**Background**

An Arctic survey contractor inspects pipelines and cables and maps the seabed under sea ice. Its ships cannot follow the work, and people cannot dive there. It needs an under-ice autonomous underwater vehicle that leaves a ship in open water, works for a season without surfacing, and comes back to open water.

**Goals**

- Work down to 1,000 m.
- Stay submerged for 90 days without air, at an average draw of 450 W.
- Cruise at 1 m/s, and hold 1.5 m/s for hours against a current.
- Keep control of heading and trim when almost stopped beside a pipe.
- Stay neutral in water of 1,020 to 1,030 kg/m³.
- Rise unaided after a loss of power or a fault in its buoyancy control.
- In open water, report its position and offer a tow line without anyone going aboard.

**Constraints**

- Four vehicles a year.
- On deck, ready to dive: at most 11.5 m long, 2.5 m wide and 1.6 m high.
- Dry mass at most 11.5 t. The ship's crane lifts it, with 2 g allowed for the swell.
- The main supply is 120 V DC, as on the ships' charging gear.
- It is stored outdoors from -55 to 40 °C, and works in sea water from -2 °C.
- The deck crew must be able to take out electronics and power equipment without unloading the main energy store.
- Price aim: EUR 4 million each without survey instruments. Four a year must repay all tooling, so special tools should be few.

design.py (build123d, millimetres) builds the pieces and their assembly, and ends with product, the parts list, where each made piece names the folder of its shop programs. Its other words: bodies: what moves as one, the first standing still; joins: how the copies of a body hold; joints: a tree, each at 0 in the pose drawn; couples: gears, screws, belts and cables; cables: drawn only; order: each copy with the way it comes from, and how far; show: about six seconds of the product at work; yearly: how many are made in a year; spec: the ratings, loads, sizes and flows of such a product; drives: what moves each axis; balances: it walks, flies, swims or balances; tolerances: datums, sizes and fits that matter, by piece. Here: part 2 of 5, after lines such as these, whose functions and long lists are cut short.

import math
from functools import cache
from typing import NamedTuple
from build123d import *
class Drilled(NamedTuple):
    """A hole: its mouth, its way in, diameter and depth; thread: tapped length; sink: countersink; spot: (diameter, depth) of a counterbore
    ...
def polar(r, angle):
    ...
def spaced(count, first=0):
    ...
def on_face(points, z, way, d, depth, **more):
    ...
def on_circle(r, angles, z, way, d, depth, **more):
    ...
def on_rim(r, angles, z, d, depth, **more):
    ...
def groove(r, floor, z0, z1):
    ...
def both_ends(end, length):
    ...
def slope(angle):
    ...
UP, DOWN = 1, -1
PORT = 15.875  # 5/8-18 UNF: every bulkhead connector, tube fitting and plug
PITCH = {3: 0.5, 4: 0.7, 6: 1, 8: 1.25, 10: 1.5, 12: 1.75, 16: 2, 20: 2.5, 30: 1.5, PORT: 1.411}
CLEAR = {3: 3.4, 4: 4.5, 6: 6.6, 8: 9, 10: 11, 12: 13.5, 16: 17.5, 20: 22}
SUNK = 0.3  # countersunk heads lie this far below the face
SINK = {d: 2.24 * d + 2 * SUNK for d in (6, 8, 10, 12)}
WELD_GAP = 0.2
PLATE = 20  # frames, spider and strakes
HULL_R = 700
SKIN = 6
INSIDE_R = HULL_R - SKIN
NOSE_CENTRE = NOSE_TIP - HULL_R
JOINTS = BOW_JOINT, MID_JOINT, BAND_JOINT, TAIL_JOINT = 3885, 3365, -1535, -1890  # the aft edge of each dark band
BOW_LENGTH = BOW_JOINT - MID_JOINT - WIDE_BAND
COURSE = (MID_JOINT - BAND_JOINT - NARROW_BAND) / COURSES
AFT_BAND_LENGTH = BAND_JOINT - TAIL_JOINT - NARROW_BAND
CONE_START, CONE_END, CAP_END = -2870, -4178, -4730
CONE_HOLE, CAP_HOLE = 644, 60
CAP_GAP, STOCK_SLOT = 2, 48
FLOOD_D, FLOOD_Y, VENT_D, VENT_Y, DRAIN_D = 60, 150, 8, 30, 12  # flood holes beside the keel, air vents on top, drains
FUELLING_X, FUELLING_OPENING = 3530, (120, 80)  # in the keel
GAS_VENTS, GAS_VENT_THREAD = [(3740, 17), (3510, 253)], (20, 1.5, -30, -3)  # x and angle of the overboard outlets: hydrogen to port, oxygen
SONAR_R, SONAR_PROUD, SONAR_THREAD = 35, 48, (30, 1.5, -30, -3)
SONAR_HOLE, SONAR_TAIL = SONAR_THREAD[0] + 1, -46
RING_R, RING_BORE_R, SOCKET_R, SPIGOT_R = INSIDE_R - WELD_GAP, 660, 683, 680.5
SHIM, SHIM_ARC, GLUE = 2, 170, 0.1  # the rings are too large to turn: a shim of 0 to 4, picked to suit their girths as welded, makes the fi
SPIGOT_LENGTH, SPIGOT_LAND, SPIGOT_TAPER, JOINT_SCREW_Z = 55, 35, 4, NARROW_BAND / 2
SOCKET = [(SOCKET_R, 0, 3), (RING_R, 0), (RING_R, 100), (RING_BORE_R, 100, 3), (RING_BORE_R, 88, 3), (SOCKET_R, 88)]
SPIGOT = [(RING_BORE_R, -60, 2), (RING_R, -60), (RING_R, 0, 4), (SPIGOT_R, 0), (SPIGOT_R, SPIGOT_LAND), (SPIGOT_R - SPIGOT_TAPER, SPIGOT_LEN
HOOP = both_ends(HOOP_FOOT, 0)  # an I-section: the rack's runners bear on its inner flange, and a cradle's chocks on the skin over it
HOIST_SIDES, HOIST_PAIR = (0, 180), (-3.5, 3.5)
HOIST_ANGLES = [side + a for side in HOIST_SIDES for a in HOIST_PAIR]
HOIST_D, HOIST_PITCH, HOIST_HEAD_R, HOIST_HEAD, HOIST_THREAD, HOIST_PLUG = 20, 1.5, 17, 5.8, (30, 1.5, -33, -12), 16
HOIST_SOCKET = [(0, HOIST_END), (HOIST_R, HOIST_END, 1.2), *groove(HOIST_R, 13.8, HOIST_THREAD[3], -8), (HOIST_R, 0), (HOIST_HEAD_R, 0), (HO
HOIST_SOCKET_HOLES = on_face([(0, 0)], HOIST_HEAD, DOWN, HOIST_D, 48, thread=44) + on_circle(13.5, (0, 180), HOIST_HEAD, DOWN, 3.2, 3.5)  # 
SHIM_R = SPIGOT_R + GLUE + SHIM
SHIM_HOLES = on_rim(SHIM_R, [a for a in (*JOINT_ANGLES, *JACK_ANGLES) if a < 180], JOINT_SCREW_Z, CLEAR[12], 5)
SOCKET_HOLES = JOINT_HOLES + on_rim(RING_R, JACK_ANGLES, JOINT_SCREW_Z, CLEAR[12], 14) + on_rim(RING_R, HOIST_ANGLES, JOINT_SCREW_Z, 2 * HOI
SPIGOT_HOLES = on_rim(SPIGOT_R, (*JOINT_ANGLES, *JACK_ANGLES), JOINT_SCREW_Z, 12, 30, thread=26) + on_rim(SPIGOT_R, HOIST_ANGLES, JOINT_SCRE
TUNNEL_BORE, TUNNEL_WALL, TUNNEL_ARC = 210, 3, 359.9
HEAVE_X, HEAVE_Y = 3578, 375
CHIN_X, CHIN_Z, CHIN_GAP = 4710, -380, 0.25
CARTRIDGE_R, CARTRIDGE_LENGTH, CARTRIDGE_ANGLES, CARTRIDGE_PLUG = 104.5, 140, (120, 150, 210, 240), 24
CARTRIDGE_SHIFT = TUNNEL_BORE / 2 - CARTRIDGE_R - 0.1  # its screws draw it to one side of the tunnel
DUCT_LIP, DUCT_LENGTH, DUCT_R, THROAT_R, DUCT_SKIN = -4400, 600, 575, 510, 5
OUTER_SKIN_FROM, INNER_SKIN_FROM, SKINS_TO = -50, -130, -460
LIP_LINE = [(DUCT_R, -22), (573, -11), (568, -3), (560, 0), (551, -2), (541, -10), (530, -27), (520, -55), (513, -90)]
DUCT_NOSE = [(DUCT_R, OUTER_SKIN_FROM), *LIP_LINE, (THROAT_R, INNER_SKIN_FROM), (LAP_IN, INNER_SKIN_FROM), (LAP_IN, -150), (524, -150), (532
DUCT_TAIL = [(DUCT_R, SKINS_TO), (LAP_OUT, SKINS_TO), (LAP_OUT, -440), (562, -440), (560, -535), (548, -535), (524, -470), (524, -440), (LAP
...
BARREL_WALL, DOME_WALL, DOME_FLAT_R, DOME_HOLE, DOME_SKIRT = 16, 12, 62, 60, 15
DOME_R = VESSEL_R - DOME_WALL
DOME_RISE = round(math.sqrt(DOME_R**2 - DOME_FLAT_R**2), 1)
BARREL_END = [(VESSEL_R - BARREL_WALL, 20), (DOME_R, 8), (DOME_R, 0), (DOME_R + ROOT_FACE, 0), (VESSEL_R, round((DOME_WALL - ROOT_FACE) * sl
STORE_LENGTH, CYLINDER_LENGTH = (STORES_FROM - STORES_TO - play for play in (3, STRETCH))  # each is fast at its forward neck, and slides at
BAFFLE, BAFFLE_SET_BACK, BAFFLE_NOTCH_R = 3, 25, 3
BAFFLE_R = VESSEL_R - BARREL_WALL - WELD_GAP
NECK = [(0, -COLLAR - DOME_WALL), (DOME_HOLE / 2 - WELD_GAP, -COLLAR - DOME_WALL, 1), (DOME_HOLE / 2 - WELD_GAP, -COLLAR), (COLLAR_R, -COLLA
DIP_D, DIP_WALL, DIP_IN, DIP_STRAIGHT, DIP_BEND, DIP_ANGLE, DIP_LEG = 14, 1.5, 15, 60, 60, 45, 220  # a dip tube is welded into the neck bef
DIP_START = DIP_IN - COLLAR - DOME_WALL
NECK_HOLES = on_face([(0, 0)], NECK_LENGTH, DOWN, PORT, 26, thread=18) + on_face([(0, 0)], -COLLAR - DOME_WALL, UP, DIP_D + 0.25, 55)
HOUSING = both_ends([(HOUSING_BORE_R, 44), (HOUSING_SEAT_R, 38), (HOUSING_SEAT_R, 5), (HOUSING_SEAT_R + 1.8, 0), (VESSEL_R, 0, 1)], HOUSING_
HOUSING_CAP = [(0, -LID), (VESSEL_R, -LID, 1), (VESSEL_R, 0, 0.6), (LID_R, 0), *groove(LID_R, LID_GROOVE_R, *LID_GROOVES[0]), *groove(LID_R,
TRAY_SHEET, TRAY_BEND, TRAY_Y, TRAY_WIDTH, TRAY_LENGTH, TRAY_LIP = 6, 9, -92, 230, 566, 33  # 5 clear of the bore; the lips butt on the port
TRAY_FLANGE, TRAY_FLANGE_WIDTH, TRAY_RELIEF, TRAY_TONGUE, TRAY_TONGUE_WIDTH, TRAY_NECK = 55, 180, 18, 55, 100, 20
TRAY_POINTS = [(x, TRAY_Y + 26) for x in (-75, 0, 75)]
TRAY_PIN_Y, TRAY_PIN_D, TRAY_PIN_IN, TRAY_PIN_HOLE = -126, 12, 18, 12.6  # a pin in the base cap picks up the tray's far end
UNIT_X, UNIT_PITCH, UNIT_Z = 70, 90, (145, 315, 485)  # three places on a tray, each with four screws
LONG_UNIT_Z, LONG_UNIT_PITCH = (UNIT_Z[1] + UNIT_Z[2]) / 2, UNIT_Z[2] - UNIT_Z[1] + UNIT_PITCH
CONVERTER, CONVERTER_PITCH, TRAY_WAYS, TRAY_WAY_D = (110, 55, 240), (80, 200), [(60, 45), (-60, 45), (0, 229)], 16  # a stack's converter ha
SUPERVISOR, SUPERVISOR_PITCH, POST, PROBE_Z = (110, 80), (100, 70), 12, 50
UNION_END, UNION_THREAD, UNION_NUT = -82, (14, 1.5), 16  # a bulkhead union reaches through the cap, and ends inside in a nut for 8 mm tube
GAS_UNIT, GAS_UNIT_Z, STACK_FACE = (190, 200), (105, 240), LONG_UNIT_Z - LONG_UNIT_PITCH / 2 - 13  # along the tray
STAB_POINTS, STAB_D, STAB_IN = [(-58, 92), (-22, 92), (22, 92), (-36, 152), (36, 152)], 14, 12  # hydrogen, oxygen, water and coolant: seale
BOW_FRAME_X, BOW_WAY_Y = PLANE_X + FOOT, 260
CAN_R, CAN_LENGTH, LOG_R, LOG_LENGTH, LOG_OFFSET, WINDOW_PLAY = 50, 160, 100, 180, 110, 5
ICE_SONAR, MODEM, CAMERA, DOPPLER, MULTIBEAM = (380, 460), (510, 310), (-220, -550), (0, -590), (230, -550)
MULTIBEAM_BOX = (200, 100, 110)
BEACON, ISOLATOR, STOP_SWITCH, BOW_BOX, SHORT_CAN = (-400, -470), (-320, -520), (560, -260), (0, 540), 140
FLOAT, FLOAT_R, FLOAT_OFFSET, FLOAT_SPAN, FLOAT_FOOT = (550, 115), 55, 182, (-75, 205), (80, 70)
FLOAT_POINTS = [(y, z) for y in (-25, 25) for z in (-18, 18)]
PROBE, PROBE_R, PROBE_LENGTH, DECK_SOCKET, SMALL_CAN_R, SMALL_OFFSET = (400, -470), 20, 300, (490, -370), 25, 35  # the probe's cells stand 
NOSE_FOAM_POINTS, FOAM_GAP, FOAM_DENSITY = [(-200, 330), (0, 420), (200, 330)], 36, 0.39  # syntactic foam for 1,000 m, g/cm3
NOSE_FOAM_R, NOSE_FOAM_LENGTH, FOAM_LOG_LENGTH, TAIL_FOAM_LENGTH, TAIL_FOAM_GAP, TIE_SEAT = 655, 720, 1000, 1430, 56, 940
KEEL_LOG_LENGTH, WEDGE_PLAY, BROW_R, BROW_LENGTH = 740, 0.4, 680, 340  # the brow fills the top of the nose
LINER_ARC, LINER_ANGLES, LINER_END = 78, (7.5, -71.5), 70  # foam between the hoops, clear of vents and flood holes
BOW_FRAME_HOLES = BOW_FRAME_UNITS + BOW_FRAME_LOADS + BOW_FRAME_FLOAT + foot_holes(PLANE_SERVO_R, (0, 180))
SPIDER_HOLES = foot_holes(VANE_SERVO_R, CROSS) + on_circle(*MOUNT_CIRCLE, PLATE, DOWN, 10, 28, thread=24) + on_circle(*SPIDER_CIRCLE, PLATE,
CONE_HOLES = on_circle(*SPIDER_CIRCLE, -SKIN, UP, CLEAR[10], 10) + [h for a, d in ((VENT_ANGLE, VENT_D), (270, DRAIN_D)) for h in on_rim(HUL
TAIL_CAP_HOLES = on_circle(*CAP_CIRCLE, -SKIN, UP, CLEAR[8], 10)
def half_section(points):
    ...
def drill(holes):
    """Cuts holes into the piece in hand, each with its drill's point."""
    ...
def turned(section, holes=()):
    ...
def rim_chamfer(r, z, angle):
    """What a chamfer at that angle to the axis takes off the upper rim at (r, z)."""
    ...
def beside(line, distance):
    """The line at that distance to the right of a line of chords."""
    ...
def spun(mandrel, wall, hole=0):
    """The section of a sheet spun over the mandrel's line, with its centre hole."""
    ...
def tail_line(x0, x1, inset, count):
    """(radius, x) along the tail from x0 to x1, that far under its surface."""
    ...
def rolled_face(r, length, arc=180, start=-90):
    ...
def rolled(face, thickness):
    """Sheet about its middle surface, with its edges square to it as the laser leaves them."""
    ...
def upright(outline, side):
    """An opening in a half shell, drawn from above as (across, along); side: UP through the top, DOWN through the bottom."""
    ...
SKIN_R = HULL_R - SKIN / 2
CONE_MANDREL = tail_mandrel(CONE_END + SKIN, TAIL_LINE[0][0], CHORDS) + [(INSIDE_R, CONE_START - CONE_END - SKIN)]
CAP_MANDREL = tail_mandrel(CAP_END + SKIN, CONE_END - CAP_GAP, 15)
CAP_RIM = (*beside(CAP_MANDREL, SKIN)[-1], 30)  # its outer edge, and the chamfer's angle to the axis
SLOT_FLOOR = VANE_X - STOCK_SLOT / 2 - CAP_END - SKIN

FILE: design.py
def bow_shell_face(port):
    """The port or starboard half of the bow ring: tunnel mouths, the stock's hole, and the openings for sensors and fuelling underneath and to port."""
    along = lambda x: x - BOW_JOINT + BOW_LENGTH
    across = lambda y: y if port else -y
    can_x, window = along(BOW_FRAME_X - CAN_R - 10), CAN_R + WINDOW_PLAY
    mouth = Pos(HEAVE_Y + 0.45, along(HEAVE_X)) * SlotCenterToCenter(3.4, TUNNEL_BORE + 2 * TUNNEL_WALL + 0.3)
    cuts = [upright(mouth, UP), upright(mouth, DOWN), upright(Pos(0, along(BOW_FRAME_X - LOG_OFFSET)) * Circle(LOG_R + WINDOW_PLAY), DOWN)]
    cuts.append(Solid.make_cylinder(STOCK_SLOT / 2, HULL_R + 10, Plane.YZ.shift_origin((0, 0, along(PLANE_X)))))
    cuts.append(upright(Pos(0, along(FUELLING_X)) * RectangleRounded(*FUELLING_OPENING, 15), DOWN))
    vent_x, vent_angle = GAS_VENTS[not port]
    cuts.append(Solid.make_cylinder(GAS_VENT_THREAD[0] / 2 + 0.5, HULL_R + 10, Plane((0, 0, along(vent_x)), z_dir=(*polar(1, vent_angle if port else 180 - vent_angle), 0))))
    small = lambda units: [upright(Pos(across(y), along(BOW_FRAME_X - SMALL_OFFSET)) * Circle(SMALL_CAN_R + WINDOW_PLAY), DOWN) for y, _ in units]
    if port:
        cuts.append(upright(Pos(FLOAT[0], along(BOW_FRAME_X - FLOAT_OFFSET)) * Circle(FLOAT_R + WINDOW_PLAY), UP))
        cuts += [upright(Pos(y, can_x) * Circle(window), UP) for y, _ in (ICE_SONAR, MODEM)]
        cuts += small([PROBE, DECK_SOCKET])
        cuts.append(upright(Pos(VENT_Y, BOW_LENGTH / 2) * Circle(VENT_D / 2), UP))
        cuts.append(upright(Pos(MULTIBEAM[0], along(BOW_FRAME_X - MULTIBEAM_BOX[2] / 2 - 2)) * RectangleRounded(MULTIBEAM_BOX[0], MULTIBEAM_BOX[2], 15), DOWN))
    else:
        cuts += [upright(Pos(across(CAMERA[0]), can_x) * Circle(window), DOWN), *small([BEACON, ISOLATOR])]
    face = rolled_face(SKIN_R, BOW_LENGTH).cut(*cuts).face()
    return face if port else face.mirror(Plane.YZ)


def make_bow_shell(port):
    return rolled(bow_shell_face(port), SKIN)


def shell_face(length):
    """A plain half shell with a flood hole beside the keel and a vent on top."""
    holes = [upright(Pos(FLOOD_Y, length / 2) * Circle(FLOOD_D / 2), DOWN), upright(Pos(VENT_Y, length / 2) * Circle(VENT_D / 2), UP)]
    return rolled_face(SKIN_R, length).cut(*holes).face()


def make_shell(length):
    return rolled(shell_face(length), SKIN)


def drop_face(length, at):
    """A half shell with its half of a drop weight's opening."""
    opening = RectangleRounded(DROP_WIDTH + 2 * DROP_PLAY, DROP_LENGTH + 2 * DROP_PLAY, DROP_PLAY)
    return shell_face(length).cut(upright(Pos(0, at) * opening, DOWN)).face()


def aft_band_face():
    return drop_face(AFT_BAND_LENGTH, AFT_BAND_LENGTH / 2)


def fore_shell_face(port):
    """A half of the midbody's first course."""
    return drop_face(COURSE, FORE_DROP_X - MID_JOINT + COURSE if port else MID_JOINT - FORE_DROP_X)


def make_fore_shell(port):
    return rolled(fore_shell_face(port), SKIN)


def make_aft_band_shell():
    return rolled(aft_band_face(), SKIN)


def shim_face():
    return rolled_face(SHIM_R - SHIM / 2, SPIGOT_LAND, SHIM_ARC, 90 - SHIM_ARC / 2)


def make_joint_shim():
    with BuildPart() as shim:
        revolve(half_section([(SHIM_R - SHIM, 0), (SHIM_R, 0), (SHIM_R, SPIGOT_LAND), (SHIM_R - SHIM, SPIGOT_LAND)]).rotate(Axis.Z, 90 - SHIM_ARC / 2), Axis.Z, SHIM_ARC)
        drill(SHIM_HOLES)
    return shim.part


def band_face(width):
    hole = Solid.make_cylinder(HOIST_HEAD_R + 0.15, HULL_R + 10, Plane.YZ.shift_origin((0, 0, JOINT_SCREW_Z)))
    return rolled_face(SKIN_R, width).cut(*(hole.rotate(Axis.Z, a) for a in HOIST_PAIR)).face()


def make_band(width):
    return rolled(band_face(width), SKIN)


def make_hoist_socket():
    return turned(HOIST_SOCKET, HOIST_SOCKET_HOLES)


def make_socket_ring():
    return turned(SOCKET, SOCKET_HOLES)


def make_spigot_ring():
    return turned(SPIGOT, SPIGOT_HOLES)


def make_hoop():
    return turned(HOOP)


def make_tail_cone():
    return turned(spun(CONE_MANDREL, SKIN, CONE_HOLE), CONE_HOLES)


def make_tail_cap():
    with BuildPart() as cap:
        revolve(half_section(spun(CAP_MANDREL, SKIN, CAP_HOLE)), Axis.Z)
        add(rim_chamfer(*CAP_RIM), mode=Mode.SUBTRACT)
        with BuildSketch(Plane.XY.offset(SLOT_FLOOR)):  # open slots that pass the stocks
            with PolarLocations(VANE_SERVO_R + 30, 4):
                Rectangle(100, STOCK_SLOT)
        extrude(amount=120, mode=Mode.SUBTRACT)
        drill(TAIL_CAP_HOLES)
    return cap.part


def tunnel_face(hull):
    """A tunnel's middle surface inside that much of the hull, with holes for the thruster's screws and plug."""
    r = (TUNNEL_BORE + TUNNEL_WALL) / 2
    holes = [Solid.make_cylinder(d / 2, 2 * r, Plane((0, 0, 0), z_dir=(*polar(1, a), 0))) for a, d in [(180, CARTRIDGE_PLUG), *((a, CLEAR[8]) for a in CARTRIDGE_ANGLES)]]
    return (Pos(0, 0, -HULL_R) * rolled_face(r, 2 * HULL_R, TUNNEL_ARC, 0) & hull).face().cut(*holes).face()


def heave_tunnel_face():
    return tunnel_face(Solid.make_cylinder(HULL_R - 1, 600, Plane((-HEAVE_Y, -300, 0), z_dir=(0, 1, 0))))


def chin_tunnel_face():
    """Its ends follow the inside of the nose, with an even gap for the weld."""
    off, r = math.hypot(CHIN_X - NOSE_CENTRE, CHIN_Z), (TUNNEL_BORE + TUNNEL_WALL) / 2
    reach = lambda x: min(math.sqrt((INSIDE_R - CHIN_GAP) ** 2 - off**2 - 2 * off * x * skin / r - skin**2) for skin in (r - TUNNEL_WALL / 2, r + TUNNEL_WALL / 2))
    end = [(x, reach(x)) for x in range(-108, 109, 9)]
    with BuildSketch(Plane.XZ) as side:
        with BuildLine():
            Spline(end)
            Spline([(x, -z) for x, z in end])
            for x, z in (end[0], end[-1]):
                Line((x, z), (x, -z))
        make_face()
    return tunnel_face(extrude(side.sketch, TUNNEL_BORE, both=True))


def make_heave_tunnel():
    """Its wall is laid outward from the bore, so that each mouth ends in one face."""
    bore = rolled(heave_tunnel_face(), TUNNEL_WALL).faces().sort_by(SortBy.AREA)[-2]
    with BuildPart() as tunnel:
        thicken(bore, -TUNNEL_WALL)
    return tunnel.part


def make_chin_tunnel():
    return rolled(chin_tunnel_face(), TUNNEL_WALL)


def strake_outline():
    """(x from the duct's lip, radius): level along the top, on the cone below, with a window for the vane."""
    root = [(x - DUCT_LIP, r) for r, x in tail_line(STRAKE_TIP, CONE_END + 16, -WELD_GAP, 12)]
    lip = [(z, r) for r, z in beside(LIP_LINE[2:7], WELD_GAP)]
    with BuildSketch() as strake:
        Polygon((root[0][0] - 25, STRAKE_R), *root, (root[-1][0], STRAKE_WINDOW_R), (10, STRAKE_WINDOW_R), *lip[::-1], (10, STRAKE_R), align=None)
        fillet(strake.vertices().filter_by(lambda v: abs(v.Y - STRAKE_WINDOW_R) < 0.01), 8)
    return strake.sketch


def make_strake():
    with BuildPart() as strake:
        extrude(strake_outline(), PLATE, dir=(0, 0, 1))
    return strake.part


def make_duct_nose():
    return turned(DUCT_NOSE)


def make_duct_tail():
    return turned(DUCT_TAIL)


def duct_outer_face():
    length = OUTER_SKIN_FROM - SKINS_TO
    holes = [upright(Pos(VENT_Y, length / 4) * Circle(VENT_D / 2), side) for side in (UP, DOWN)]  # the duct floods and drains through these
    return rolled_face(DUCT_R - DUCT_SKIN / 2, length).cut(*holes).face()


def duct_inner_face():
    return rolled_face(THROAT_R + DUCT_SKIN / 2, INNER_SKIN_FROM - SKINS_TO)


def make_duct_skin(face):
    return rolled(face, DUCT_SKIN)


# Frames


def plate(outline, holes):
    with BuildPart() as frame:
        extrude(outline, PLATE, dir=(0, 0, 1))
        drill(holes)
    return frame.part


def frame_outline(r, slots, slot_r, lightened=SIX, keyed=(), openings=()):
    """A rack frame: seats for the vessels, D-holes for tanks, openings for housings, ways for cables and pipes, and notches for the rails."""
    with BuildSketch() as frame:
        Circle(r)
        with Locations(slots):
            Circle(slot_r + SADDLE_PLAY, mode=Mode.SUBTRACT)
        for y, z in keyed:
            with Locations((y, z + NECK_FLAT + SADDLE_PLAY)):
                Rectangle(2 * NECK_R, PLATE, align=(Align.CENTER, Align.MIN))
        for slot in openings:
            with Locations(slot):
                Circle(VESSEL_R + SADDLE_PLAY, mode=Mode.SUBTRACT)
        with PolarLocations(WAY_R, 6):
            Circle(WAY_D / 2, mode=Mode.SUBTRACT)
        with Locations([polar(LIGHTENING_R, a) for a in lightened]):
            Circle(LIGHTENING_D / 2, mode=Mode.SUBTRACT)
        if r == FRAME_R:
            with PolarLocations(RAIL_R, 6):
                Rectangle(2 * RAIL_DEPTH, RAIL_WIDTH + 1, mode=Mode.SUBTRACT)
    return frame.sketch


def head_frame_outline():
    return frame_outline(HEAD_FRAME_R, END_NECKS, NECK_R, keyed=END_NECKS, openings=HOUSING_SLOTS)


def neck_frame_outline():
    return frame_outline(FRAME_R, SLOTS, NECK_R, keyed=[KEEL])


def saddle_frame_outline():
    return frame_outline(FRAME_R, SLOTS, VESSEL_R + SADDLE_LINER)


def tail_frame_outline():
    return frame_outline(FRAME_R, END_NECKS, NECK_R, [a for a in SIX if a % 180], END_NECKS, HOUSING_SLOTS)


def bow_frame_outline():
    with BuildSketch() as frame:
        Circle(RING_BORE_R - WELD_GAP)
        with PolarLocations(BOW_WAY_Y, 2):
            Circle(WAY_D / 2, mode=Mode.SUBTRACT)
        with GridLocations(720, 340, 2, 2), Locations((0, 0)):
            Circle(80, mode=Mode.SUBTRACT)
    return frame.sketch


def spider_outline():
    with BuildSketch() as spider:
        Circle(SPIDER_R)
        Circle(MOTOR_R + 0.2, mode=Mode.SUBTRACT)
        with PolarLocations(SPIDER_WAY_R, 4, 45):
            Circle(SPIDER_WAY / 2, mode=Mode.SUBTRACT)
    return spider.sketch


def make_head_frame():
    return plate(head_frame_outline(), HEAD_FRAME_HOLES)


def make_neck_frame():
    return plate(neck_frame_outline(), NECK_FRAME_HOLES)


def make_saddle_frame():
    return plate(saddle_frame_outline(), FRAME_EDGE_HOLES)


def make_tail_frame():
    return plate(tail_frame_outline(), TAIL_FRAME_HOLES)


def make_bow_frame():
    return plate(bow_frame_outline(), BOW_FRAME_HOLES)


def make_spider():
    return plate(spider_outline(), SPIDER_HOLES)


def make_rail():
    with BuildPart() as rail:
        Box(RAIL_DEPTH, RAIL_WIDTH, RAIL_LENGTH, align=(Align.CENTER, Align.CENTER, Align.MAX))
        drill(RAIL_HOLES + RAIL_RUNNER_HOLES)
    return rail.part


def make_runner():
    """A strip with a ramp at its outer end."""
    with BuildPart() as runner:
        with BuildSketch(Plane.XZ):
            Polygon((-RUNNER / 2, 0), (RUNNER / 2, 0), (RUNNER / 2, RUNNER_LENGTH - RUNNER * slope(RUNNER_RAMP)), (-RUNNER / 2, RUNNER_LENGTH), align=None)
        extrude(amount=RAIL_WIDTH / 2, both=True)
        drill(RUNNER_HOLES)
    return runner.part


def saddle_liner_face():
    return rolled_face(VESSEL_R + SADDLE_PLAY - GLUE + SADDLE_LINER / 2, PLATE, SADDLE_LINER_ARC, 90)


def make_saddle_liner():
    return rolled(saddle_liner_face(), SADDLE_LINER)


def release_arm_outline():
    with BuildSketch() as arm:
        Polygon(*ARM, align=None)
    return arm.sketch


def make_release_arm():
    return plate(release_arm_outline(), ARM_HOLES)


def housing_strap_outline():
    side = [*((y, -z) for y, z in STRAP[::-1]), *STRAP]
    with BuildSketch() as strap:
        Polygon(*side, *((-y, -z) for y, z in side), align=None)
        fillet(strap.vertices(), PLATE)
    return strap.sketch


def make_housing_strap():
    return plate(housing_strap_outline(), STRAP_BASES + STRAP_ENDS)


def trim_weight_outline():
    with BuildSketch() as weight:
        Circle(TRIM_R)
    return weight.sketch


def make_trim_weight():
    return plate(trim_weight_outline(), PAD_HOLES)


def make_drop_weight():
    with BuildPart() as weight:
        Box(DROP_LENGTH, DROP_WIDTH, DROP_HEIGHT, align=(Align.CENTER, Align.CENTER, Align.MIN))
        drill(DROP_HOLES)
    return weight.part


# Tanks and housings

DOME_START = math.degrees(math.asin(DOME_FLAT_R / DOME_R))
DOME_MANDREL = [(0, 0), (DOME_FLAT_R, 0), *((r, DOME_RISE - z) for z, r in (polar(DOME_R, DOME_START + (90 - DOME_START) * k / 15) for k in range(1, 16))), (DOME_R, DOME_RISE + DOME_SKIRT)]
END_MANDREL = [*((r, DOME_R - z) for z, r in (polar(DOME_R, a) for a in range(0, 91, 5))), (DOME_R, DOME_R + DOME_SKIRT)]


def make_tank_dome():
    return turned(spun(DOME_MANDREL, DOME_WALL, DOME_HOLE))


def make_tank_end():
    return turned(spun(END_MANDREL, DOME_WALL))


def make_barrel(length):
    return turned(both_ends(BARREL_END, length))


def baffle_outline():
    """Welded all round but for a notch at the floor: each bay keeps its own cushion of gas, which stops the water from running to the lower end."""
    with BuildSketch() as baffle:
        Circle(BAFFLE_R)
        with Locations((0, -BAFFLE_R)):
            Circle(BAFFLE_NOTCH_R, mode=Mode.SUBTRACT)
    return baffle.sketch


def make_baffle():
    with BuildPart() as baffle:
        extrude(baffle_outline(), BAFFLE, dir=(0, 0, 1))
    return baffle.part


def make_tank_neck():
    with BuildPart() as neck:
        revolve(half_section(NECK), Axis.Z)
        with Locations((0, NECK_FLAT, 0)):
            Box(2 * NECK_R, PLATE, NECK_LENGTH, align=(Align.CENTER, Align.MIN, Align.MIN), mode=Mode.SUBTRACT)
        drill(NECK_HOLES)
    return neck.part


def make_dip_tube():
    """From the neck's bore into the tank, and down to 5 over the floor."""
    with BuildPart() as tube:
        with BuildLine(Plane.YZ):
            Line((0, DIP_START), (0, DIP_START - DIP_STRAIGHT))
            bend = JernArc((0, DIP_START - DIP_STRAIGHT), (0, -1), DIP_BEND, -DIP_ANGLE)
            PolarLine(bend @ 1, DIP_LEG, 270 - DIP_ANGLE)
        with BuildSketch(Plane.XY.offset(DIP_START)):
            Circle(DIP_D / 2)
            Circle(DIP_D / 2 - DIP_WALL, mode=Mode.SUBTRACT)
        sweep()
    return tube.part


def make_housing(holes):
    return turned(HOUSING, holes)


def make_cap(holes):
    return turned(HOUSING_CAP, holes)


def four(width, length, z=0):
    return [(i * width / 2, z + j * length / 2) for i in (-1, 1) for j in (-1, 1)]


TRAY_FLOOR_HOLES = [(p, CLEAR[6]) for p in (*(p for z in UNIT_Z for p in four(2 * UNIT_X, UNIT_PITCH, z)), *four(*CONVERTER_PITCH, LONG_UNIT_Z), (0, PROBE_Z))]
TRAY_FLOOR_HOLES += [(p, TRAY_WAY_D) for p in TRAY_WAYS]
TRAY_POST_HOLES = [Drilled((x, TRAY_Y, z), (0, -1, 0), CLEAR[3], TRAY_SHEET + 2) for x, z in four(*SUPERVISOR_PITCH, UNIT_Z[0])]
TRAY_RELIEF_X = (TRAY_FLANGE_WIDTH + TRAY_SHEET) / 2


def bent_end(y, z, rise, run):
    """The section of a bend: the outer corner lies at (y, z), and its legs go that far along y and along z."""
    with BuildSketch(Plane.YZ) as bend:
        with Locations((y + rise, z + run)):
            RectangleRounded(2 * abs(rise), 2 * abs(run), TRAY_BEND + TRAY_SHEET)
            RectangleRounded(2 * (abs(rise) - TRAY_SHEET), 2 * (abs(run) - TRAY_SHEET), TRAY_BEND, mode=Mode.SUBTRACT)
        with Locations((y + rise / 2, z + run / 2)):
            Rectangle(abs(rise), abs(run), mode=Mode.INTERSECT)
    return bend.sketch

def make_tray():
    """A channel along z from the port cap's inner face, with a flange bent up against that cap and a tongue bent down before the other."""
    with BuildPart() as tray:
        with BuildSketch():
            with Locations((0, TRAY_Y - TRAY_LIP)):
                RectangleRounded(TRAY_WIDTH, 2 * TRAY_LIP, TRAY_BEND + TRAY_SHEET)
                RectangleRounded(TRAY_WIDTH - 2 * TRAY_SHEET, 2 * (TRAY_LIP - TRAY_SHEET), TRAY_BEND, mode=Mode.SUBTRACT)
                Rectangle(2 * TRAY_WIDTH, 2 * TRAY_LIP, align=(Align.CENTER, Align.MAX), mode=Mode.SUBTRACT)
        extrude(amount=TRAY_LENGTH - TRAY_NECK)
        with BuildSketch(Plane.XZ.offset(-TRAY_Y)):
            Rectangle(2 * TRAY_RELIEF_X + TRAY_SHEET, 2 * TRAY_RELIEF)
            with Locations((-TRAY_RELIEF_X, TRAY_RELIEF), (TRAY_RELIEF_X, TRAY_RELIEF)):
                Circle(TRAY_SHEET / 2)
        extrude(amount=TRAY_SHEET, mode=Mode.SUBTRACT)
        extrude(bent_end(TRAY_Y - TRAY_SHEET, 0, TRAY_FLANGE, TRAY_RELIEF), TRAY_FLANGE_WIDTH / 2, both=True)
        extrude(bent_end(TRAY_Y, TRAY_LENGTH, -TRAY_TONGUE, -TRAY_NECK), TRAY_TONGUE_WIDTH / 2, both=True)
        drill([Drilled((x, TRAY_Y, z), (0, -1, 0), d, TRAY_SHEET + 1) for (x, z), d in TRAY_FLOOR_HOLES] + TRAY_POST_HOLES)
        drill(on_face(TRAY_POINTS, 0, UP, CLEAR[8], TRAY_SHEET + 1) + on_face([(0, TRAY_PIN_Y)], TRAY_LENGTH, DOWN, TRAY_PIN_HOLE, TRAY_SHEET + 1))
    return tray.part


# Servo


def make_servo_head():
    with BuildPart() as head:
        revolve(half_section(HEAD), Axis.Z)
        split(bisect_by=Plane.YZ.offset(FOOT), keep=Keep.BOTTOM)
        drill(HEAD_HOLES + HEAD_FOOT_HOLES + HEAD_PORT + BARRIER_PORT)
    return head.part


def make_servo_case():
    return turned(CASE, CASE_HOLES)


def make_servo_carrier():
    floor, width = CARRIER_NOTCH
    with BuildPart() as carrier:
        revolve(half_section(CARRIER), Axis.Z)
        with BuildSketch(Plane.XY.offset(BRAKE_Z)):
            with PolarLocations(CARRIER_R, 1, MOTOR_WAY[0]):
                SlotOverall(2 * (CARRIER_R - floor), width)
        extrude(amount=CARRIER_Z - BRAKE_Z, mode=Mode.SUBTRACT)
        drill(CARRIER_HOLES)
    return carrier.part


def make_servo_cap():
    return turned(SERVO_CAP, SERVO_CAP_HOLES + SERVO_PORTS)


def stock_body():
    with BuildPart() as stock:
        revolve(half_section(STOCK), Axis.Z)
        with BuildSketch(Plane.XY.offset(FLEX_Z)):  # the notch whose ends meet the stop pin
            with BuildLine():
                CenterArc((0, 0), STOP_R - 0.5, -STOP_ANGLE, 2 * STOP_ANGLE)
                Polyline(polar(STOP_R - 0.5, STOP_ANGLE), polar(45, STOP_ANGLE), polar(45, -STOP_ANGLE), polar(STOP_R - 0.5, -STOP_ANGLE))
            make_face()
            offset(amount=PIN_D / 2)
        extrude(amount=FLANGE_Z - FLEX_Z, mode=Mode.SUBTRACT)
    return stock.part


def make_stock():
    with BuildPart() as stock:
        add(stock_body())
        with BuildSketch(Plane.YZ.offset(STOCK_R - KEY_DEPTH)):
            with Locations((0, (KEY_FROM + KEY_TO) / 2)):
                SlotOverall(KEY_TO - KEY_FROM, KEY_WIDTH, rotation=90)
        extrude(amount=KEY_HEIGHT, mode=Mode.SUBTRACT)
        drill(STOCK_HOLES)
    return stock.part


def make_vane_stock():
    with BuildPart() as stock:
        add(stock_body())
        with Locations((0, -VANE_FLAT, VANE_FLAT_FROM)):
            Box(2 * STOCK_R, STOCK_R, STOCK_END, align=(Align.CENTER, Align.MAX, Align.MIN), mode=Mode.SUBTRACT)
        drill(VANE_STOCK_HOLES)
    return stock.part


def make_rotor_shaft():
    with BuildPart() as shaft:
        revolve(half_section(ROTOR_SHAFT), Axis.Z)
        for z0, z1 in SHAFT_FLATS:
            with Locations((SHAFT_FLAT + 2, 0, (z0 + z1) / 2)):
                Box(4, 12, abs(z1 - z0), mode=Mode.SUBTRACT)
    return shaft.part


def make_bush():
    return turned(BUSH)


def make_encoder_rod():
    with BuildPart() as rod:
        Cylinder(ROD_R, ROD_FROM - ROD_TO, align=(Align.CENTER, Align.CENTER, Align.MIN))
    return rod.part


BOARD_NOTCHES = [(polar(BOARD_R, -angle), r) for angle, r in (MOTOR_WAY, BRAKE_WAY)]  # the board lies turned over, its sockets toward the cap


def make_driver_board():
    with BuildPart() as board:
        with BuildSketch():
            Circle(BOARD_R)
            with Locations(BOARD_SCREWS):
                Circle(1.6, mode=Mode.SUBTRACT)
            for centre, r in BOARD_NOTCHES:
                with Locations(centre):
                    Circle(r, mode=Mode.SUBTRACT)
        extrude(amount=BOARD_THICKNESS)
    return board.part


def make_supervisor_board():
    with BuildPart() as board:
        with BuildSketch():
            Rectangle(*SUPERVISOR)
            with Locations(four(*SUPERVISOR_PITCH)):
                Circle(1.6, mode=Mode.SUBTRACT)
        extrude(amount=BOARD_THICKNESS)
    return board.part


# Planes and vanes


def foil_point(row, u):
    """The point at u of the chord on a NACA four-digit section with a blunt trailing edge."""
    _, lead, chord, thickness = row
    full = 0.2969 * math.sqrt(u) - 0.126 * u - 0.3516 * u**2 + 0.2843 * u**3 - 0.1036 * u**4
    return lead - u * chord, 5 * thickness * full + u * TRAILING_EDGE / 2


def foil_section(row):
    side = [foil_point(row, (k / 24) ** 2) for k in range(25)]
    points = [Vector(x, -y, row[0]) for x, y in side[:0:-1]] + [Vector(x, y, row[0]) for x, y in side]
    return Face(Wire([Edge.make_spline(points, parameters=list(range(len(points)))), Edge.make_line(points[-1], points[0])]))


def foil_screw(root, tip, z, d, depth):
    """The hole for a countersunk screw that keeps a foil on its stock."""
    share = (z - root[0]) / (tip[0] - root[0])
    row = [a + (b - a) * share for a, b in zip(root, tip)]
    return Drilled((0, 0.8 - round(foil_point(row, (row[1] + SINK[d] / 2) / row[2])[1], 1), z), (0, 1, 0), CLEAR[d], depth, sink=SINK[d])


PLANE_HOLES = [foil_screw(PLANE_ROOT, PLANE_TIP, FOIL_SCREW_Z, 8, 12)]
VANE_HOLES = [foil_screw(VANE_ROOT, VANE_TIP, z, 10, 25) for z in VANE_SCREW_Z]


def make_bow_plane():
    with BuildPart() as plane:
        loft([foil_section(PLANE_ROOT), foil_section(PLANE_TIP)], ruled=True)
        with BuildSketch(Plane.XY.offset(STOCK_END + 1)):
            Circle(FOIL_BORE_R)
        extrude(amount=-STOCK_END, mode=Mode.SUBTRACT)
        with BuildSketch(Plane.XY.offset(KEY_TO + 1)):
            Rectangle(KEYWAY_TO, KEY_WIDTH + 0.04, align=(Align.MIN, Align.CENTER))
        extrude(amount=-KEY_TO, mode=Mode.SUBTRACT)
        drill(PLANE_HOLES)
    return plane.part


def make_stern_vane():
    with BuildPart() as vane:
        loft([foil_section(VANE_ROOT), foil_section(VANE_TIP)], ruled=True)
        for (z, rake), keep in zip(VANE_RAKES, (Keep.TOP, Keep.BOTTOM)):
            split(bisect_by=Plane((0, 0, z), z_dir=(-slope(rake), 0, 1)), keep=keep)
        with BuildSketch(Plane.XZ.offset(VANE_FLAT)):
            RectangleRounded(POCKET_WIDTH, POCKET_END, POCKET_R, align=(Align.CENTER, Align.MIN))
        extrude(amount=-VANE_ROOT[3], mode=Mode.SUBTRACT)
        drill(VANE_HOLES)
    return vane.part


# Thruster and propeller


def make_front_carrier():
    return turned(FRONT_CARRIER, FRONT_CARRIER_HOLES)


def make_motor_housing():
    return turned(MOTOR_HOUSING, MOTOR_HOUSING_HOLES)


def make_rear_carrier():
    return turned(REAR_CARRIER, REAR_CARRIER_HOLES)


def make_output_cone():
    return turned(OUTPUT_CONE, OUTPUT_CONE_HOLES)


def make_diaphragm_housing():
    return turned(DIAPHRAGM_HOUSING, DIAPHRAGM_HOUSING_HOLES)


def make_piston():
    return turned(PISTON)


def make_spring():
    return ring(SPRING_OUTER / 2 - SPRING_WIRE, SPRING_OUTER / 2, SPRING_FROM - SPRING_TO)


def make_spinner():
    return turned(SPINNER)


def make_propeller_shaft():
    with BuildPart() as shaft:
        revolve(half_section(PROP_SHAFT), Axis.Z)
        with BuildSketch(Plane.YZ.offset(PROP_KEY_FLOOR)):
            with Locations((0, (PROP_KEY_FROM + PROP_KEY_TO) / 2)):
                SlotOverall(PROP_KEY_TO - PROP_KEY_FROM, PROP_KEY_WIDTH, rotation=90)
        extrude(amount=PROP_KEY_HEIGHT, mode=Mode.SUBTRACT)
        drill(PROP_SHAFT_HOLES)
    return shaft.part


def blade_point(row, v, side):
    """On a blade's section at v from -1 to 1 across it: side 1 its after face, -1 its forward face, 0 the helicoid between."""
    r, width, thickness = row
    y = v * width / 2
    return Vector(r, y, HUB_LENGTH / 2 + PROP_PITCH * math.atan2(y, r) / math.tau + side * (BLADE_EDGE + (thickness - BLADE_EDGE) * max(1 - v * v, 0)) / 2)


def blade_section(row):
    back, front = ([blade_point(row, k / 3, side) for k in range(-3, 4)] for side in (1, -1))
    return Face(Wire([Edge.make_spline(back), Edge.make_line(back[-1], front[-1]), Edge.make_spline(front[::-1]), Edge.make_line(front[0], back[0])]))


HUB_POCKET = [(HUB_BOSS_R, 0), (HUB_R - HUB_RIM, 0), (HUB_R - HUB_SHOULDER, HUB_LENGTH - HUB_WEB, 6), (HUB_BOSS_R + 3, HUB_LENGTH - HUB_WEB, 6)]
HUB_BORE = [(0, 0), (SHAFT_R, 0), (SHAFT_R - HUB_LENGTH / TAPER / 2, HUB_LENGTH), (0, HUB_LENGTH)]
HUB_EDGE = (HUB_R - HUB_LENGTH * DRAFT, HUB_LENGTH, 45)
HUB_KEYWAY_TO = PROP_KEY_FLOOR + PROP_KEY_HEIGHT + 0.3


def drafted(r, top=HUB_LENGTH):
    """A round of that radius at the hub's forward face, with the mould's draft."""
    return Solid.make_cone(r, r - top * DRAFT, top, Plane.XY.rotated((0, 0, 180)))


@cache
def propeller_body():
    with BuildPart() as blade:
        loft([blade_section(row) for row in BLADE_ROWS])
        add(drafted(PROP_R), mode=Mode.INTERSECT)
    with BuildPart() as propeller:
        add(drafted(HUB_R))
        with PolarLocations(0, BLADES):
            add(blade.part)
        on_hub = propeller.edges().filter_by(lambda e: all(math.hypot(p.X, p.Y) < HUB_R for p in e.positions([0, 1])))
        fillet(on_hub.filter_by(lambda e: all(1 < p.Z < HUB_LENGTH - 1 for p in e.positions([0, 1]))), ROOT_FILLET)
    return propeller.part


def make_propeller():
    with BuildPart() as propeller:
        add(propeller_body())
        revolve(half_section(HUB_POCKET), Axis.Z, mode=Mode.SUBTRACT)
        revolve(half_section(HUB_BORE), Axis.Z, mode=Mode.SUBTRACT)
        add(rim_chamfer(*HUB_EDGE), mode=Mode.SUBTRACT)
        Box(HUB_KEYWAY_TO, PROP_KEY_WIDTH + 0.04, HUB_LENGTH, align=(Align.MIN, Align.CENTER, Align.MIN), mode=Mode.SUBTRACT)
        drill(HUB_HOLES)
    return propeller.part


# Bought parts, to their catalogue sizes

CAP_HEAD = {3: (5.5, 2.5), 4: (7, 3), 6: (10, 5), 8: (13, 6), 10: (16, 8), 12: (18, 10), 20: (30, 17)}  # head, key
BOTTOM = (Align.CENTER, Align.CENTER, Align.MIN)


def ring(inner, outer, length, z=0):
    return turned([(inner, z), (outer, z), (outer, z + length), (inner, z + length)])


@cache
def screw(kind, d, length):
    head, key = CAP_HEAD[d]
    crown = {"ISO4762": [(head / 2, 0), (head / 2, d, d / 12), (0, d)], "ISO10642": [(1.12 * d, 0), (0, 0)], "ISO4026": [(0, 0)], "ISO7380": [(0.875 * d, 0), (0.875 * d, 0.1 * d), (0.7 * d, 0.35 * d), (0.4 * d, 0.55 * d), (0, 0.55 * d)]}[kind]
    with BuildPart() as piece:
        revolve(half_section([(0, -length), (d / 2, -length, d / 10), (d / 2, -0.62 * d if kind == "ISO10642" else 0), *crown]), Axis.Z)
        with BuildSketch(Plane.XY.offset(crown[-1][1])):
            RegularPolygon({"ISO4762": key / 2, "ISO4026": d / 4}.get(kind, d / 3), 6, major_radius=False)
        extrude(amount=-0.35 * d, mode=Mode.SUBTRACT)
    return piece.part


@cache
def o_ring(mean_r, cord):
    return turned([(mean_r + p, q) for p, q in (polar(cord / 2, a) for a in spaced(12))])


def hexagon(across, length, bore=0):
    with BuildPart() as piece:
        with BuildSketch():
            RegularPolygon(across / 2, 6, major_radius=False)
            if bore:
                Circle(bore / 2, mode=Mode.SUBTRACT)
        extrude(amount=length)
    return piece.part


def lock_nut(d, outer, length):
    with BuildPart() as nut:
        revolve(half_section([(d / 2, 0), (outer / 2, 0, 2), (outer / 2, length), (d / 2, length)]), Axis.Z)
        with PolarLocations(outer / 2, 4):
            Box(6, 7, length, align=BOTTOM, mode=Mode.SUBTRACT)
    return nut.part


def bearing_ring(bore, outside, width, inner):
    """The inner ring with its raceway, or the outer ring with the balls and their cage."""
    r, depth = bore / 2, (outside - bore) / 2
    land, race, edge = r + 0.32 * depth, r + 0.2 * depth, 0.3 * width
    if inner:
        return turned([(r, 0, 0.5), (land, 0), *groove(land, race, edge, width - edge), (land, width), (r, width, 0.5)])
    cage, lip = land + 0.04 * depth, r + 0.7 * depth
    return turned([(cage, 0.2), (lip, 0.2), (lip, 0), (r + depth, 0, 0.4), (r + depth, width, 0.4), (lip, width), (lip, width - 0.2), (cage, width - 0.2), *groove(cage, race + 0.04, width - edge - 0.04, edge + 0.04)])


def nylon_insert_nut():
    with BuildPart() as nut:
        add(hexagon(24, 14.8, 16))
        add(ring(8.1, 11.3, 4.8, 14.8))
    return nut.part


def make_circlip():
    with BuildPart() as clip:
        with BuildSketch():
            with Locations((-0.9, 0)):
                Circle(22.3)
            with Locations((21.5, 0)):
                RectangleRounded(7, 16, 2)
            Circle(18.75, mode=Mode.SUBTRACT)
            with Locations((21.5, 0)):
                Rectangle(12, 3, mode=Mode.SUBTRACT)
                with GridLocations(1, 9, 1, 2):
                    Circle(1.25, mode=Mode.SUBTRACT)
        extrude(amount=1.75)
    return clip.part


def parallel_key(width, height, length):
    with BuildPart() as key:
        with BuildSketch(Plane.YZ):
            SlotOverall(length, width, rotation=90)
        extrude(amount=height)
    return key.part


def port_part(*body, through=False):
    """What screws into a 5/8-18 port: a stud, a hexagon and its own body; through: with a tail that reaches through a cap."""
    r = UNION_THREAD[0] / 2
    with BuildPart() as part:
        add(hexagon(22, 9))
        revolve(half_section([*([(0, UNION_END), (r, UNION_END, 1), (r, -13), (PORT / 2, -13)] if through else [(0, -13), (PORT / 2, -13, 1)]), (PORT / 2, 8), *body, (0, body[-1][1] if body else 8)]), Axis.Z)
    return part.part


def make_tube_nut():
    with BuildPart() as nut:
        add(hexagon(19, UNION_NUT, 8.2))
        with Locations((0, 0, 3)):
            Cylinder(UNION_THREAD[0] / 2, UNION_NUT, align=BOTTOM, mode=Mode.SUBTRACT)
    return nut.part


def make_barrier_compensator():
    """A bladder in a small case, on an M6 stud."""
    with BuildPart() as case:
        revolve(half_section([(0, -8), (3, -8, 0.6), (3, 0), (6.5, 0), (6.5, 30), (0, 30)]), Axis.Z)
        add(Pos(0, 0, 30) * hexagon(10, 5))
    return case.part


def make_vent_outlet():
    """A through-hull fitting with a thin flange outside, and a check valve in its shank."""
    d, _, end, _ = GAS_VENT_THREAD
    return turned([(3.5, end - 12), (7, end - 12, 1), (7, end), (d / 2, end, 1), (d / 2, 0), (16, 0), (16, 2, 1.5), (6, 2), (6, end), (3.5, end)])


def on_flat(section):
    """A hub with a bore that has a flat."""
    with BuildPart() as hub:
        revolve(half_section(section), Axis.Z)
        with BuildSketch():
            Circle(5)
            split(bisect_by=Plane.YZ.offset(SHAFT_FLAT + 0.02), keep=Keep.BOTTOM)
        extrude(amount=SERVO_END, mode=Mode.SUBTRACT)
    return hub.part


def unit(solid, holes):
    with BuildPart() as part:
        add(solid)
        drill(holes)
    return part.part


def tapped(holes):
    return [{"male": False, "d": h.d, "pitch": PITCH[h.d], "from": h.at, "to": tuple(Vector(h.at) + Vector(h.along) * h.thread)} for h in holes if h.thread]


def thread(d, pitch, z0, z1, male=True):
    return [{"male": male, "d": d, "pitch": pitch, "from": (0, 0, z0), "to": (0, 0, z1)}]


FLEX_BOSS = 6
FLEX_HOLES = on_circle(*FLEX_CIRCLE, FLEX_Z - FLEX_BOSS, UP, CLEAR[8], 8)
GEAR_HOLES = on_circle(*GEAR_CIRCLE, GEAR_Z - GEAR_WIDTH, UP, CLEAR[4], 12)
BRAKE_HOLES = on_face(BOARD_SCREWS, BRAKE_Z, DOWN, CLEAR[3], 20)
CARTRIDGE_HOLES = [h._replace(at=(h.at[0] + CARTRIDGE_SHIFT, *h.at[1:])) for h in on_rim(CARTRIDGE_R + CARTRIDGE_SHIFT, CARTRIDGE_ANGLES, 0, 8, 12, thread=11)]
BASE_INSERTS = on_circle(*BASE_CIRCLE, 0, UP, 12, 30, thread=26)
BACK_HOLES = on_face(pair((0, 0), CAN_PITCH), 0, DOWN, 8, 15, thread=13)
BOX_HOLES = on_face([(0, side * BOX_PITCH / 2) for side in (-1, 1)], 0, DOWN, 8, 15, thread=13)
NOSE_INSERTS = on_face(NOSE_FOAM_POINTS, 0, UP, 12, 30, thread=26)
FLOAT_INSERTS = on_face(FLOAT_POINTS, 0, DOWN, 12, 28, thread=24)
VALVE_TOP, VALVE_BODY_R, VALVE_HEAD_R, VALVE_HEAD_LENGTH = 110, 30, 38, 80
VALVE_PORT = on_face([(0, 0)], VALVE_TOP, DOWN, PORT, 20, thread=18)


def tray_inserts(pitch, across=2 * UNIT_X):
    return [Drilled((x, 0, z), (0, 1, 0), 6, 14, thread=12) for x, z in four(across, pitch)]


CONVERTER_INSERTS = tray_inserts(*CONVERTER_PITCH[::-1])


def make_tray_unit(width, height, length, inserts=tray_inserts(UNIT_PITCH)):
    """A cased unit that stands on a tray."""
    with BuildPart() as case:
        with BuildSketch():
            with Locations((0, height / 2)):
                RectangleRounded(width, height, 6)
        extrude(amount=length / 2, both=True)
        drill(inserts)
    return case.part


def make_stack():
    """A cell pack between two end plates, with tie rods, spring washers and current tabs."""
    with BuildPart() as stack:
        with Locations((0, 105, 0)):
            Box(150, 170, LONG_UNIT_PITCH)
            with Locations((0, 0, -LONG_UNIT_PITCH / 2), (0, 0, LONG_UNIT_PITCH / 2)):
                Box(190, 210, 26)
            with GridLocations(170, 80, 2, 3):
                Cylinder(4, LONG_UNIT_PITCH + 54)
                with Locations((0, 0, LONG_UNIT_PITCH / 2 + 18)):
                    Cylinder(9, 10)
        with Locations((0, 205, -112), (0, 205, 112)):
            Box(40, 32, 4)
        drill(tray_inserts(LONG_UNIT_PITCH) + on_face(STAB_POINTS, STACK_FACE - LONG_UNIT_Z, UP, STAB_D + 0.2, STAB_IN + 3))
    return stack.part


def make_gas_unit():
    """A case on a foot, with spigots toward the stack and a channel for the stack's leads."""
    (width, height), (front, back) = GAS_UNIT, (z - UNIT_Z[0] for z in GAS_UNIT_Z)
    with BuildPart() as case:
        with BuildSketch(Plane.XY.offset(front)):
            RectangleRounded(width, height, 6, align=(Align.CENTER, Align.MIN))
        extrude(amount=back - front)
        with Locations((0, 0, front)):
            Box(width - 20, 20, 18, align=(Align.CENTER, Align.MIN, Align.MAX))
        with Locations((0, 0, back)):
            Box(24, height, 26, align=(Align.CENTER, Align.MIN, Align.MAX), mode=Mode.SUBTRACT)
        with BuildSketch(Plane.XY.offset(back)):
            with Locations(STAB_POINTS):
                Circle(STAB_D / 2)
        extrude(amount=STACK_FACE + STAB_IN - GAS_UNIT_Z[1])
        drill(tray_inserts(UNIT_PITCH))
    return case.part


def make_gas_store(length):
    """A cylinder with a threaded neck and its valve forward, and a plain neck aft."""
    dome = [(r, COLLAR + 195 - z) for z, r in (polar(VESSEL_R, a) for a in range(15, 91, 15))]
    half = [(COLLAR_R, 0), (COLLAR_R, COLLAR), *dome]
    return turned([(0, VALVE_TOP), (VALVE_BODY_R, VALVE_TOP, 3), (VALVE_BODY_R, NECK_LENGTH), (NECK_R, NECK_LENGTH, 1.5), (NECK_R, 0), *((r, -z) for r, z in half), *((r, z - length) for r, z in half[::-1]), (NECK_R, -length), (NECK_R, -STORE_LENGTH - NECK_LENGTH, 1.5), (0, -STORE_LENGTH - NECK_LENGTH)], VALVE_PORT)


def make_obstacle_sonar():
    """Its head stands in the sea, on a threaded shank that ends in a socket."""
    d, _, end, _ = SONAR_THREAD
    return turned([(0, SONAR_TAIL), (10, SONAR_TAIL, 1), (10, end), (d / 2, end, 1), (d / 2, 0), (SONAR_R, 0), (SONAR_R, SONAR_PROUD, 4), (0, SONAR_PROUD)])


def make_ballast_pump():
    """A piston pump with its oil-filled motor and valve block, on a round foot."""
    return turned([(0, 0), (150, 0), (150, 36, 2), (80, 36), (80, 330), (110, 330, 4), (110, PUMP_LENGTH, 4), (0, PUMP_LENGTH)], BASE_INSERTS)


PUMP_LENGTH = 480


def make_foam_log(length):
    return turned([(0, 0), (VESSEL_R, 0, 4), (VESSEL_R, length, 4), (0, length)], BASE_INSERTS)


def make_foam_wedge(bay, play=SADDLE_PLAY):
    """It fills the room between two vessels and the hull, and its rail keeps it in."""
    with BuildPart() as wedge:
        with BuildSketch():
            Circle(FRAME_R)
            Polygon((400, -40), (400, 40), polar(720, 24), (760, 0), polar(720, -24), align=None, mode=Mode.INTERSECT)
            with Locations(polar(SLOT_R, 30), polar(SLOT_R, -30)):
                Circle(VESSEL_R + play, mode=Mode.SUBTRACT)
            with Locations((RAIL_R, 0)):
                Rectangle(2 * RAIL_DEPTH, RAIL_WIDTH + 1, mode=Mode.SUBTRACT)
        extrude(amount=bay - 2 * WEDGE_PLAY)
    return wedge.part


def make_foam_liner(course):
    with BuildPart() as liner:
        revolve(half_section([(RING_BORE_R + 1, LINER_END), (RING_R, LINER_END), (RING_R, course - LINER_END), (RING_BORE_R + 1, course - LINER_END)]), Axis.Z, LINER_ARC)
    return liner.part


def foam_half(section, gap, holes=()):
    with BuildPart() as block:
        revolve(half_section(section), Axis.Z)
        split(bisect_by=Plane.XZ.offset(-gap), keep=Keep.BOTTOM)
        if holes:
            drill(holes)
    return block.part


def make_nose_foam():
    return foam_half([(VESSEL_R + 5, 0), (NOSE_FOAM_R, 0), (NOSE_FOAM_R, 600), (616, NOSE_FOAM_LENGTH), (VESSEL_R + 5, NOSE_FOAM_LENGTH)], FOAM_GAP, NOSE_INSERTS)

def make_brow_foam():
    start = BOW_FRAME_X + PLATE + NOSE_FOAM_LENGTH - NOSE_CENTRE
    crown = [(math.sqrt(BROW_R**2 - (start + z) ** 2), z) for z in (BROW_LENGTH * k / 5 for k in range(6))]
    return foam_half([(VESSEL_R + 5, 0), *crown, (VESSEL_R + 5, BROW_LENGTH)], FOAM_GAP)


def make_tail_foam():
    cone = [(r, TAIL_FRAME_X - x) for r, x in tail_line(-3160, TAIL_FRAME_X - TAIL_FOAM_LENGTH, SKIN + 12, 8)]
    ties = on_face(TIE_POINTS[:2], TAIL_FOAM_LENGTH, DOWN, CLEAR[16], TAIL_FOAM_LENGTH + 5, spot=(60, TAIL_FOAM_LENGTH - TIE_SEAT))
    with BuildPart() as block:
        add(foam_half([(290, 0), (FRAME_R, 0, 34), (FRAME_R, cone[0][1] - 100), *cone, (70, TAIL_FOAM_LENGTH), (70, 260), (290, 200)], TAIL_FOAM_GAP, ties))
        Box(130, TOP[1] + 70, 150, align=(Align.CENTER, Align.MIN, Align.MIN), mode=Mode.SUBTRACT)  # room for a tank's neck and its pipe
        with Locations(HIGH_PORT, HIGH_STARBOARD):  # and for the housings' straps
            Box(2 * STRAP[0][0] + 10, 2 * STRAP[1][1] + 10, PLATE + 4, align=BOTTOM, mode=Mode.SUBTRACT)
    return block.part


def make_can(r, length, offset):
    """An upright sensor with a pad that is screwed to a frame."""
    with BuildPart() as can:
        with Locations((0, 0, -offset)):
            Cylinder(r, length, rotation=(90, 0, 0))
        with Locations((0, 0, -offset / 2)):
            Box(80, 40, offset)
        drill(BACK_HOLES)
    return can.part


def make_recovery_float():
    """The well with its float, on an arm that takes the pull of the nose line."""
    with BuildPart() as well:
        with BuildSketch(Plane.XZ.offset(-FLOAT_SPAN[1])):
            with Locations((0, -FLOAT_OFFSET)):
                Circle(FLOAT_R)
        extrude(amount=FLOAT_SPAN[1] - FLOAT_SPAN[0])
        Box(*FLOAT_FOOT, FLOAT_OFFSET, align=(Align.CENTER, Align.CENTER, Align.MAX))
        drill(FLOAT_INSERTS)
    return well.part


def make_box(width, height, depth, holes=BACK_HOLES):
    with BuildPart() as box:
        with BuildSketch():
            RectangleRounded(width, height, 8)
        extrude(amount=-depth)
        drill(holes)
    return box.part


PAD = 20
PAD_HOLES = on_face(pair((0, 0), PAD_PITCH), PAD, DOWN, CLEAR[8], 22)
RELEASE_THREAD = on_face([(0, 0)], PAD + RELEASE_BOX[2], DOWN, SAFETY_D, 38, thread=32)


def make_padded(box=None):
    """A pad with two screw holes: by itself an anode, or the foot of a unit of that width, height and length."""
    with BuildPart() as part:
        with BuildSketch():
            SlotCenterToCenter(PAD_PITCH, 60)
        extrude(amount=PAD)
        if box:
            with BuildSketch(Plane.XY.offset(PAD)):
                RectangleRounded(*box[:2], 8)
            extrude(amount=box[2])
        drill(PAD_HOLES)
    return part.part


def make_tunnel_stator():
    r, end = CARTRIDGE_R, CARTRIDGE_LENGTH / 2
    return turned([(r, -end, 1), (r, end, 1), (100, end), (84, 35), (84, 30.5), (90, 30.5), (90, -30.5), (84, -30.5), (84, -35), (100, -end)], CARTRIDGE_HOLES)


def make_tunnel_rotor():
    with BuildPart() as rotor:
        revolve(half_section([(84, -30), (89.6, -30), (89.6, 30), (84, 30)]), Axis.Z)
        Cylinder(16, 40)
        with PolarLocations(49, 5):
            Box(72, 36, 3, rotation=(28, 0, 0))
    return rotor.part


def make_diaphragm():
    """A rolling diaphragm: its flange is squeezed between carrier and housing."""
    t, r = DIAPHRAGM, CHAMBER_R
    return turned([(0, CROWN_Z), (55, CROWN_Z), (57, CROWN_Z - 2), (57, -125), (59, -128), (r - 2, -128), (r, -125), (r, CHAMBER_Z - 2), (73.5, CHAMBER_Z - 2), (73.5, CHAMBER_Z), (r - t, CHAMBER_Z), (r - t, -124.5), (r - 2.8, -126.5), (59.8, -126.5), (57 + t, -124.5), (57 + t, CROWN_Z - 1.4), (55.6, CROWN_Z + t), (0, CROWN_Z + t)])


def make_drive_stator():
    (z0, z1), (s0, s1), bore = DRIVE_STATOR, DRIVE_ROTOR, DRIVE_ROTOR_R + 0.5
    return turned([(bore + 2, z0, 3), (78, z0, 3), (78, s0), (MOTOR_BORE_R - 0.1, s0), (MOTOR_BORE_R - 0.1, s1), (78, s1), (78, z1, 3), (bore + 2, z1, 3), (bore + 2, s1), (bore, s1), (bore, s0), (bore + 2, s0)])


def make_tray_probe():
    """A leak probe that hangs under the tray, down to the housing's lowest line."""
    with BuildPart() as probe:
        with Locations((0, TRAY_Y - TRAY_SHEET, PROBE_Z)):
            Box(20, 72, 12, align=(Align.CENTER, Align.MAX, Align.CENTER))
    return probe.part


# Where things go


def station(x, point=(0, 0), aft=False, roll=0):
    """A place in the hull whose z looks forward (or aft) and whose y looks up."""
    way = -1 if aft else 1
    return Plane((x, point[0], HULL_R + point[1]), x_dir=(0, way, 0), z_dir=(way, 0, 0)).location * Rot(0, 0, roll)


def servo_place(x, r, angle):
    return Plane((x, polar(r, angle)[0], HULL_R + polar(r, angle)[1]), x_dir=(1, 0, 0), z_dir=(0, *polar(1, angle))).location


def seats(places, holes, lift=0):
    """Where a screw's head bears in each of these holes; lift: the thickness of what lies over the hole."""
    return [p * Plane(Vector(h.at) + Vector(h.along) * ((h.spot[1] if h.spot else SUNK if h.sink else 0) - lift), z_dir=-Vector(h.along)).location for p in places for h in holes]


def halves(x, length):
    """The port and starboard halves of a rolled course from x forward, each with its flood hole underneath."""
    return [station(x), station(x + length, aft=True)]


def up(z):
    return Pos(0, 0, z)


FLIP = Rot(180, 0, 0)
SURFACES = ["starboard plane", "port plane", "port elevator", "upper rudder", "starboard elevator", "lower rudder"]
SERVOS = [servo_place(PLANE_X, PLANE_SERVO_R, a) for a in (180, 0)] + [servo_place(VANE_X, VANE_SERVO_R, a) for a in CROSS]
DRIVE = station(SPIDER_X, aft=True)
CHIN_WAY = Vector(CHIN_X - NOSE_CENTRE, 0, CHIN_Z).normalized()
THRUSTERS = ["starboard heave thruster", "port heave thruster", "sway thruster"]
TUNNELS = [Plane((HEAVE_X, side * HEAVE_Y, HULL_R), x_dir=(0, side, 0), z_dir=(0, 0, 1)).location for side in (-1, 1)] + [Plane((CHIN_X, 0, HULL_R + CHIN_Z), x_dir=CHIN_WAY, z_dir=(0, 1, 0)).location]
CARTRIDGES = [p * Pos(-CARTRIDGE_SHIFT, 0, 0) for p in TUNNELS]
CONE_PLACE, CAP_PLACE, BOW_FRAME, SPIDER = station(CONE_END + SKIN), station(CAP_END + SKIN), station(BOW_FRAME_X), station(SPIDER_X)
FRAMES = [station(x) for x in FRAME_X]
RAILS = [station(HEAD_FRAME_X, polar(RAIL_R - RAIL_DEPTH / 2, a), roll=a) for a in SIX]
STRAKES = [station(DUCT_LIP, roll=a) * Plane((0, -PLATE / 2, 0), x_dir=(0, 0, 1), z_dir=(0, 1, 0)).location for a in CROSS]
HYDRIDE_SLOTS, OXYGEN_SLOTS = [CENTRE, LOW_STARBOARD, LOW_PORT], [TOP, HIGH_STARBOARD, HIGH_PORT]
STORES = [station(STORES_FROM, slot) for slot in HYDRIDE_SLOTS + OXYGEN_SLOTS]
VALVE_HEADS = [store * up(VALVE_TOP) for store in STORES]
HOISTS = seats(map(station, JOINTS), on_rim(RING_R, HOIST_ANGLES, JOINT_SCREW_Z, HOIST_D, 0))
VENT_OUTLETS = [servo_place(x, HULL_R, a) for x, a in GAS_VENTS]
SADDLES = [[FRAMES[k] * Pos(*slot, 0) for slot in SLOTS if (k, slot) != (6, KEEL)] for k in (1, 3, 4, 6)]
RUNNERS = [rail * Pos((RAIL_DEPTH + RUNNER) / 2, 0, -RUNNER_LENGTH) * end for rail in RAILS[len(UPPER_RAILS) :] for end in (Pos(), FLIP)]
ARMS = [Plane((x, way * PLATE / 2, HULL_R), x_dir=(way, 0, 0), z_dir=(0, -way, 0)).location for x, way in ((STORES_FROM + PLATE, 1), (STORES_TO - PLATE, -1))]
RELEASES = [Pos(x, 0, HULL_R + ARM_Z) * FLIP for x in (FORE_DROP_X, DROP_X)]
WEIGHTS = [p * up(PAD + RELEASE_BOX[2]) for p in RELEASES]
# Two ballast tanks, two short compensating tanks, and two long ones in the keel
SHORT_NECKS = [p for slot in END_NECKS for p in (station(HEAD_FRAME_X, slot), station(TAIL_FRAME_X + PLATE, slot, aft=True))]
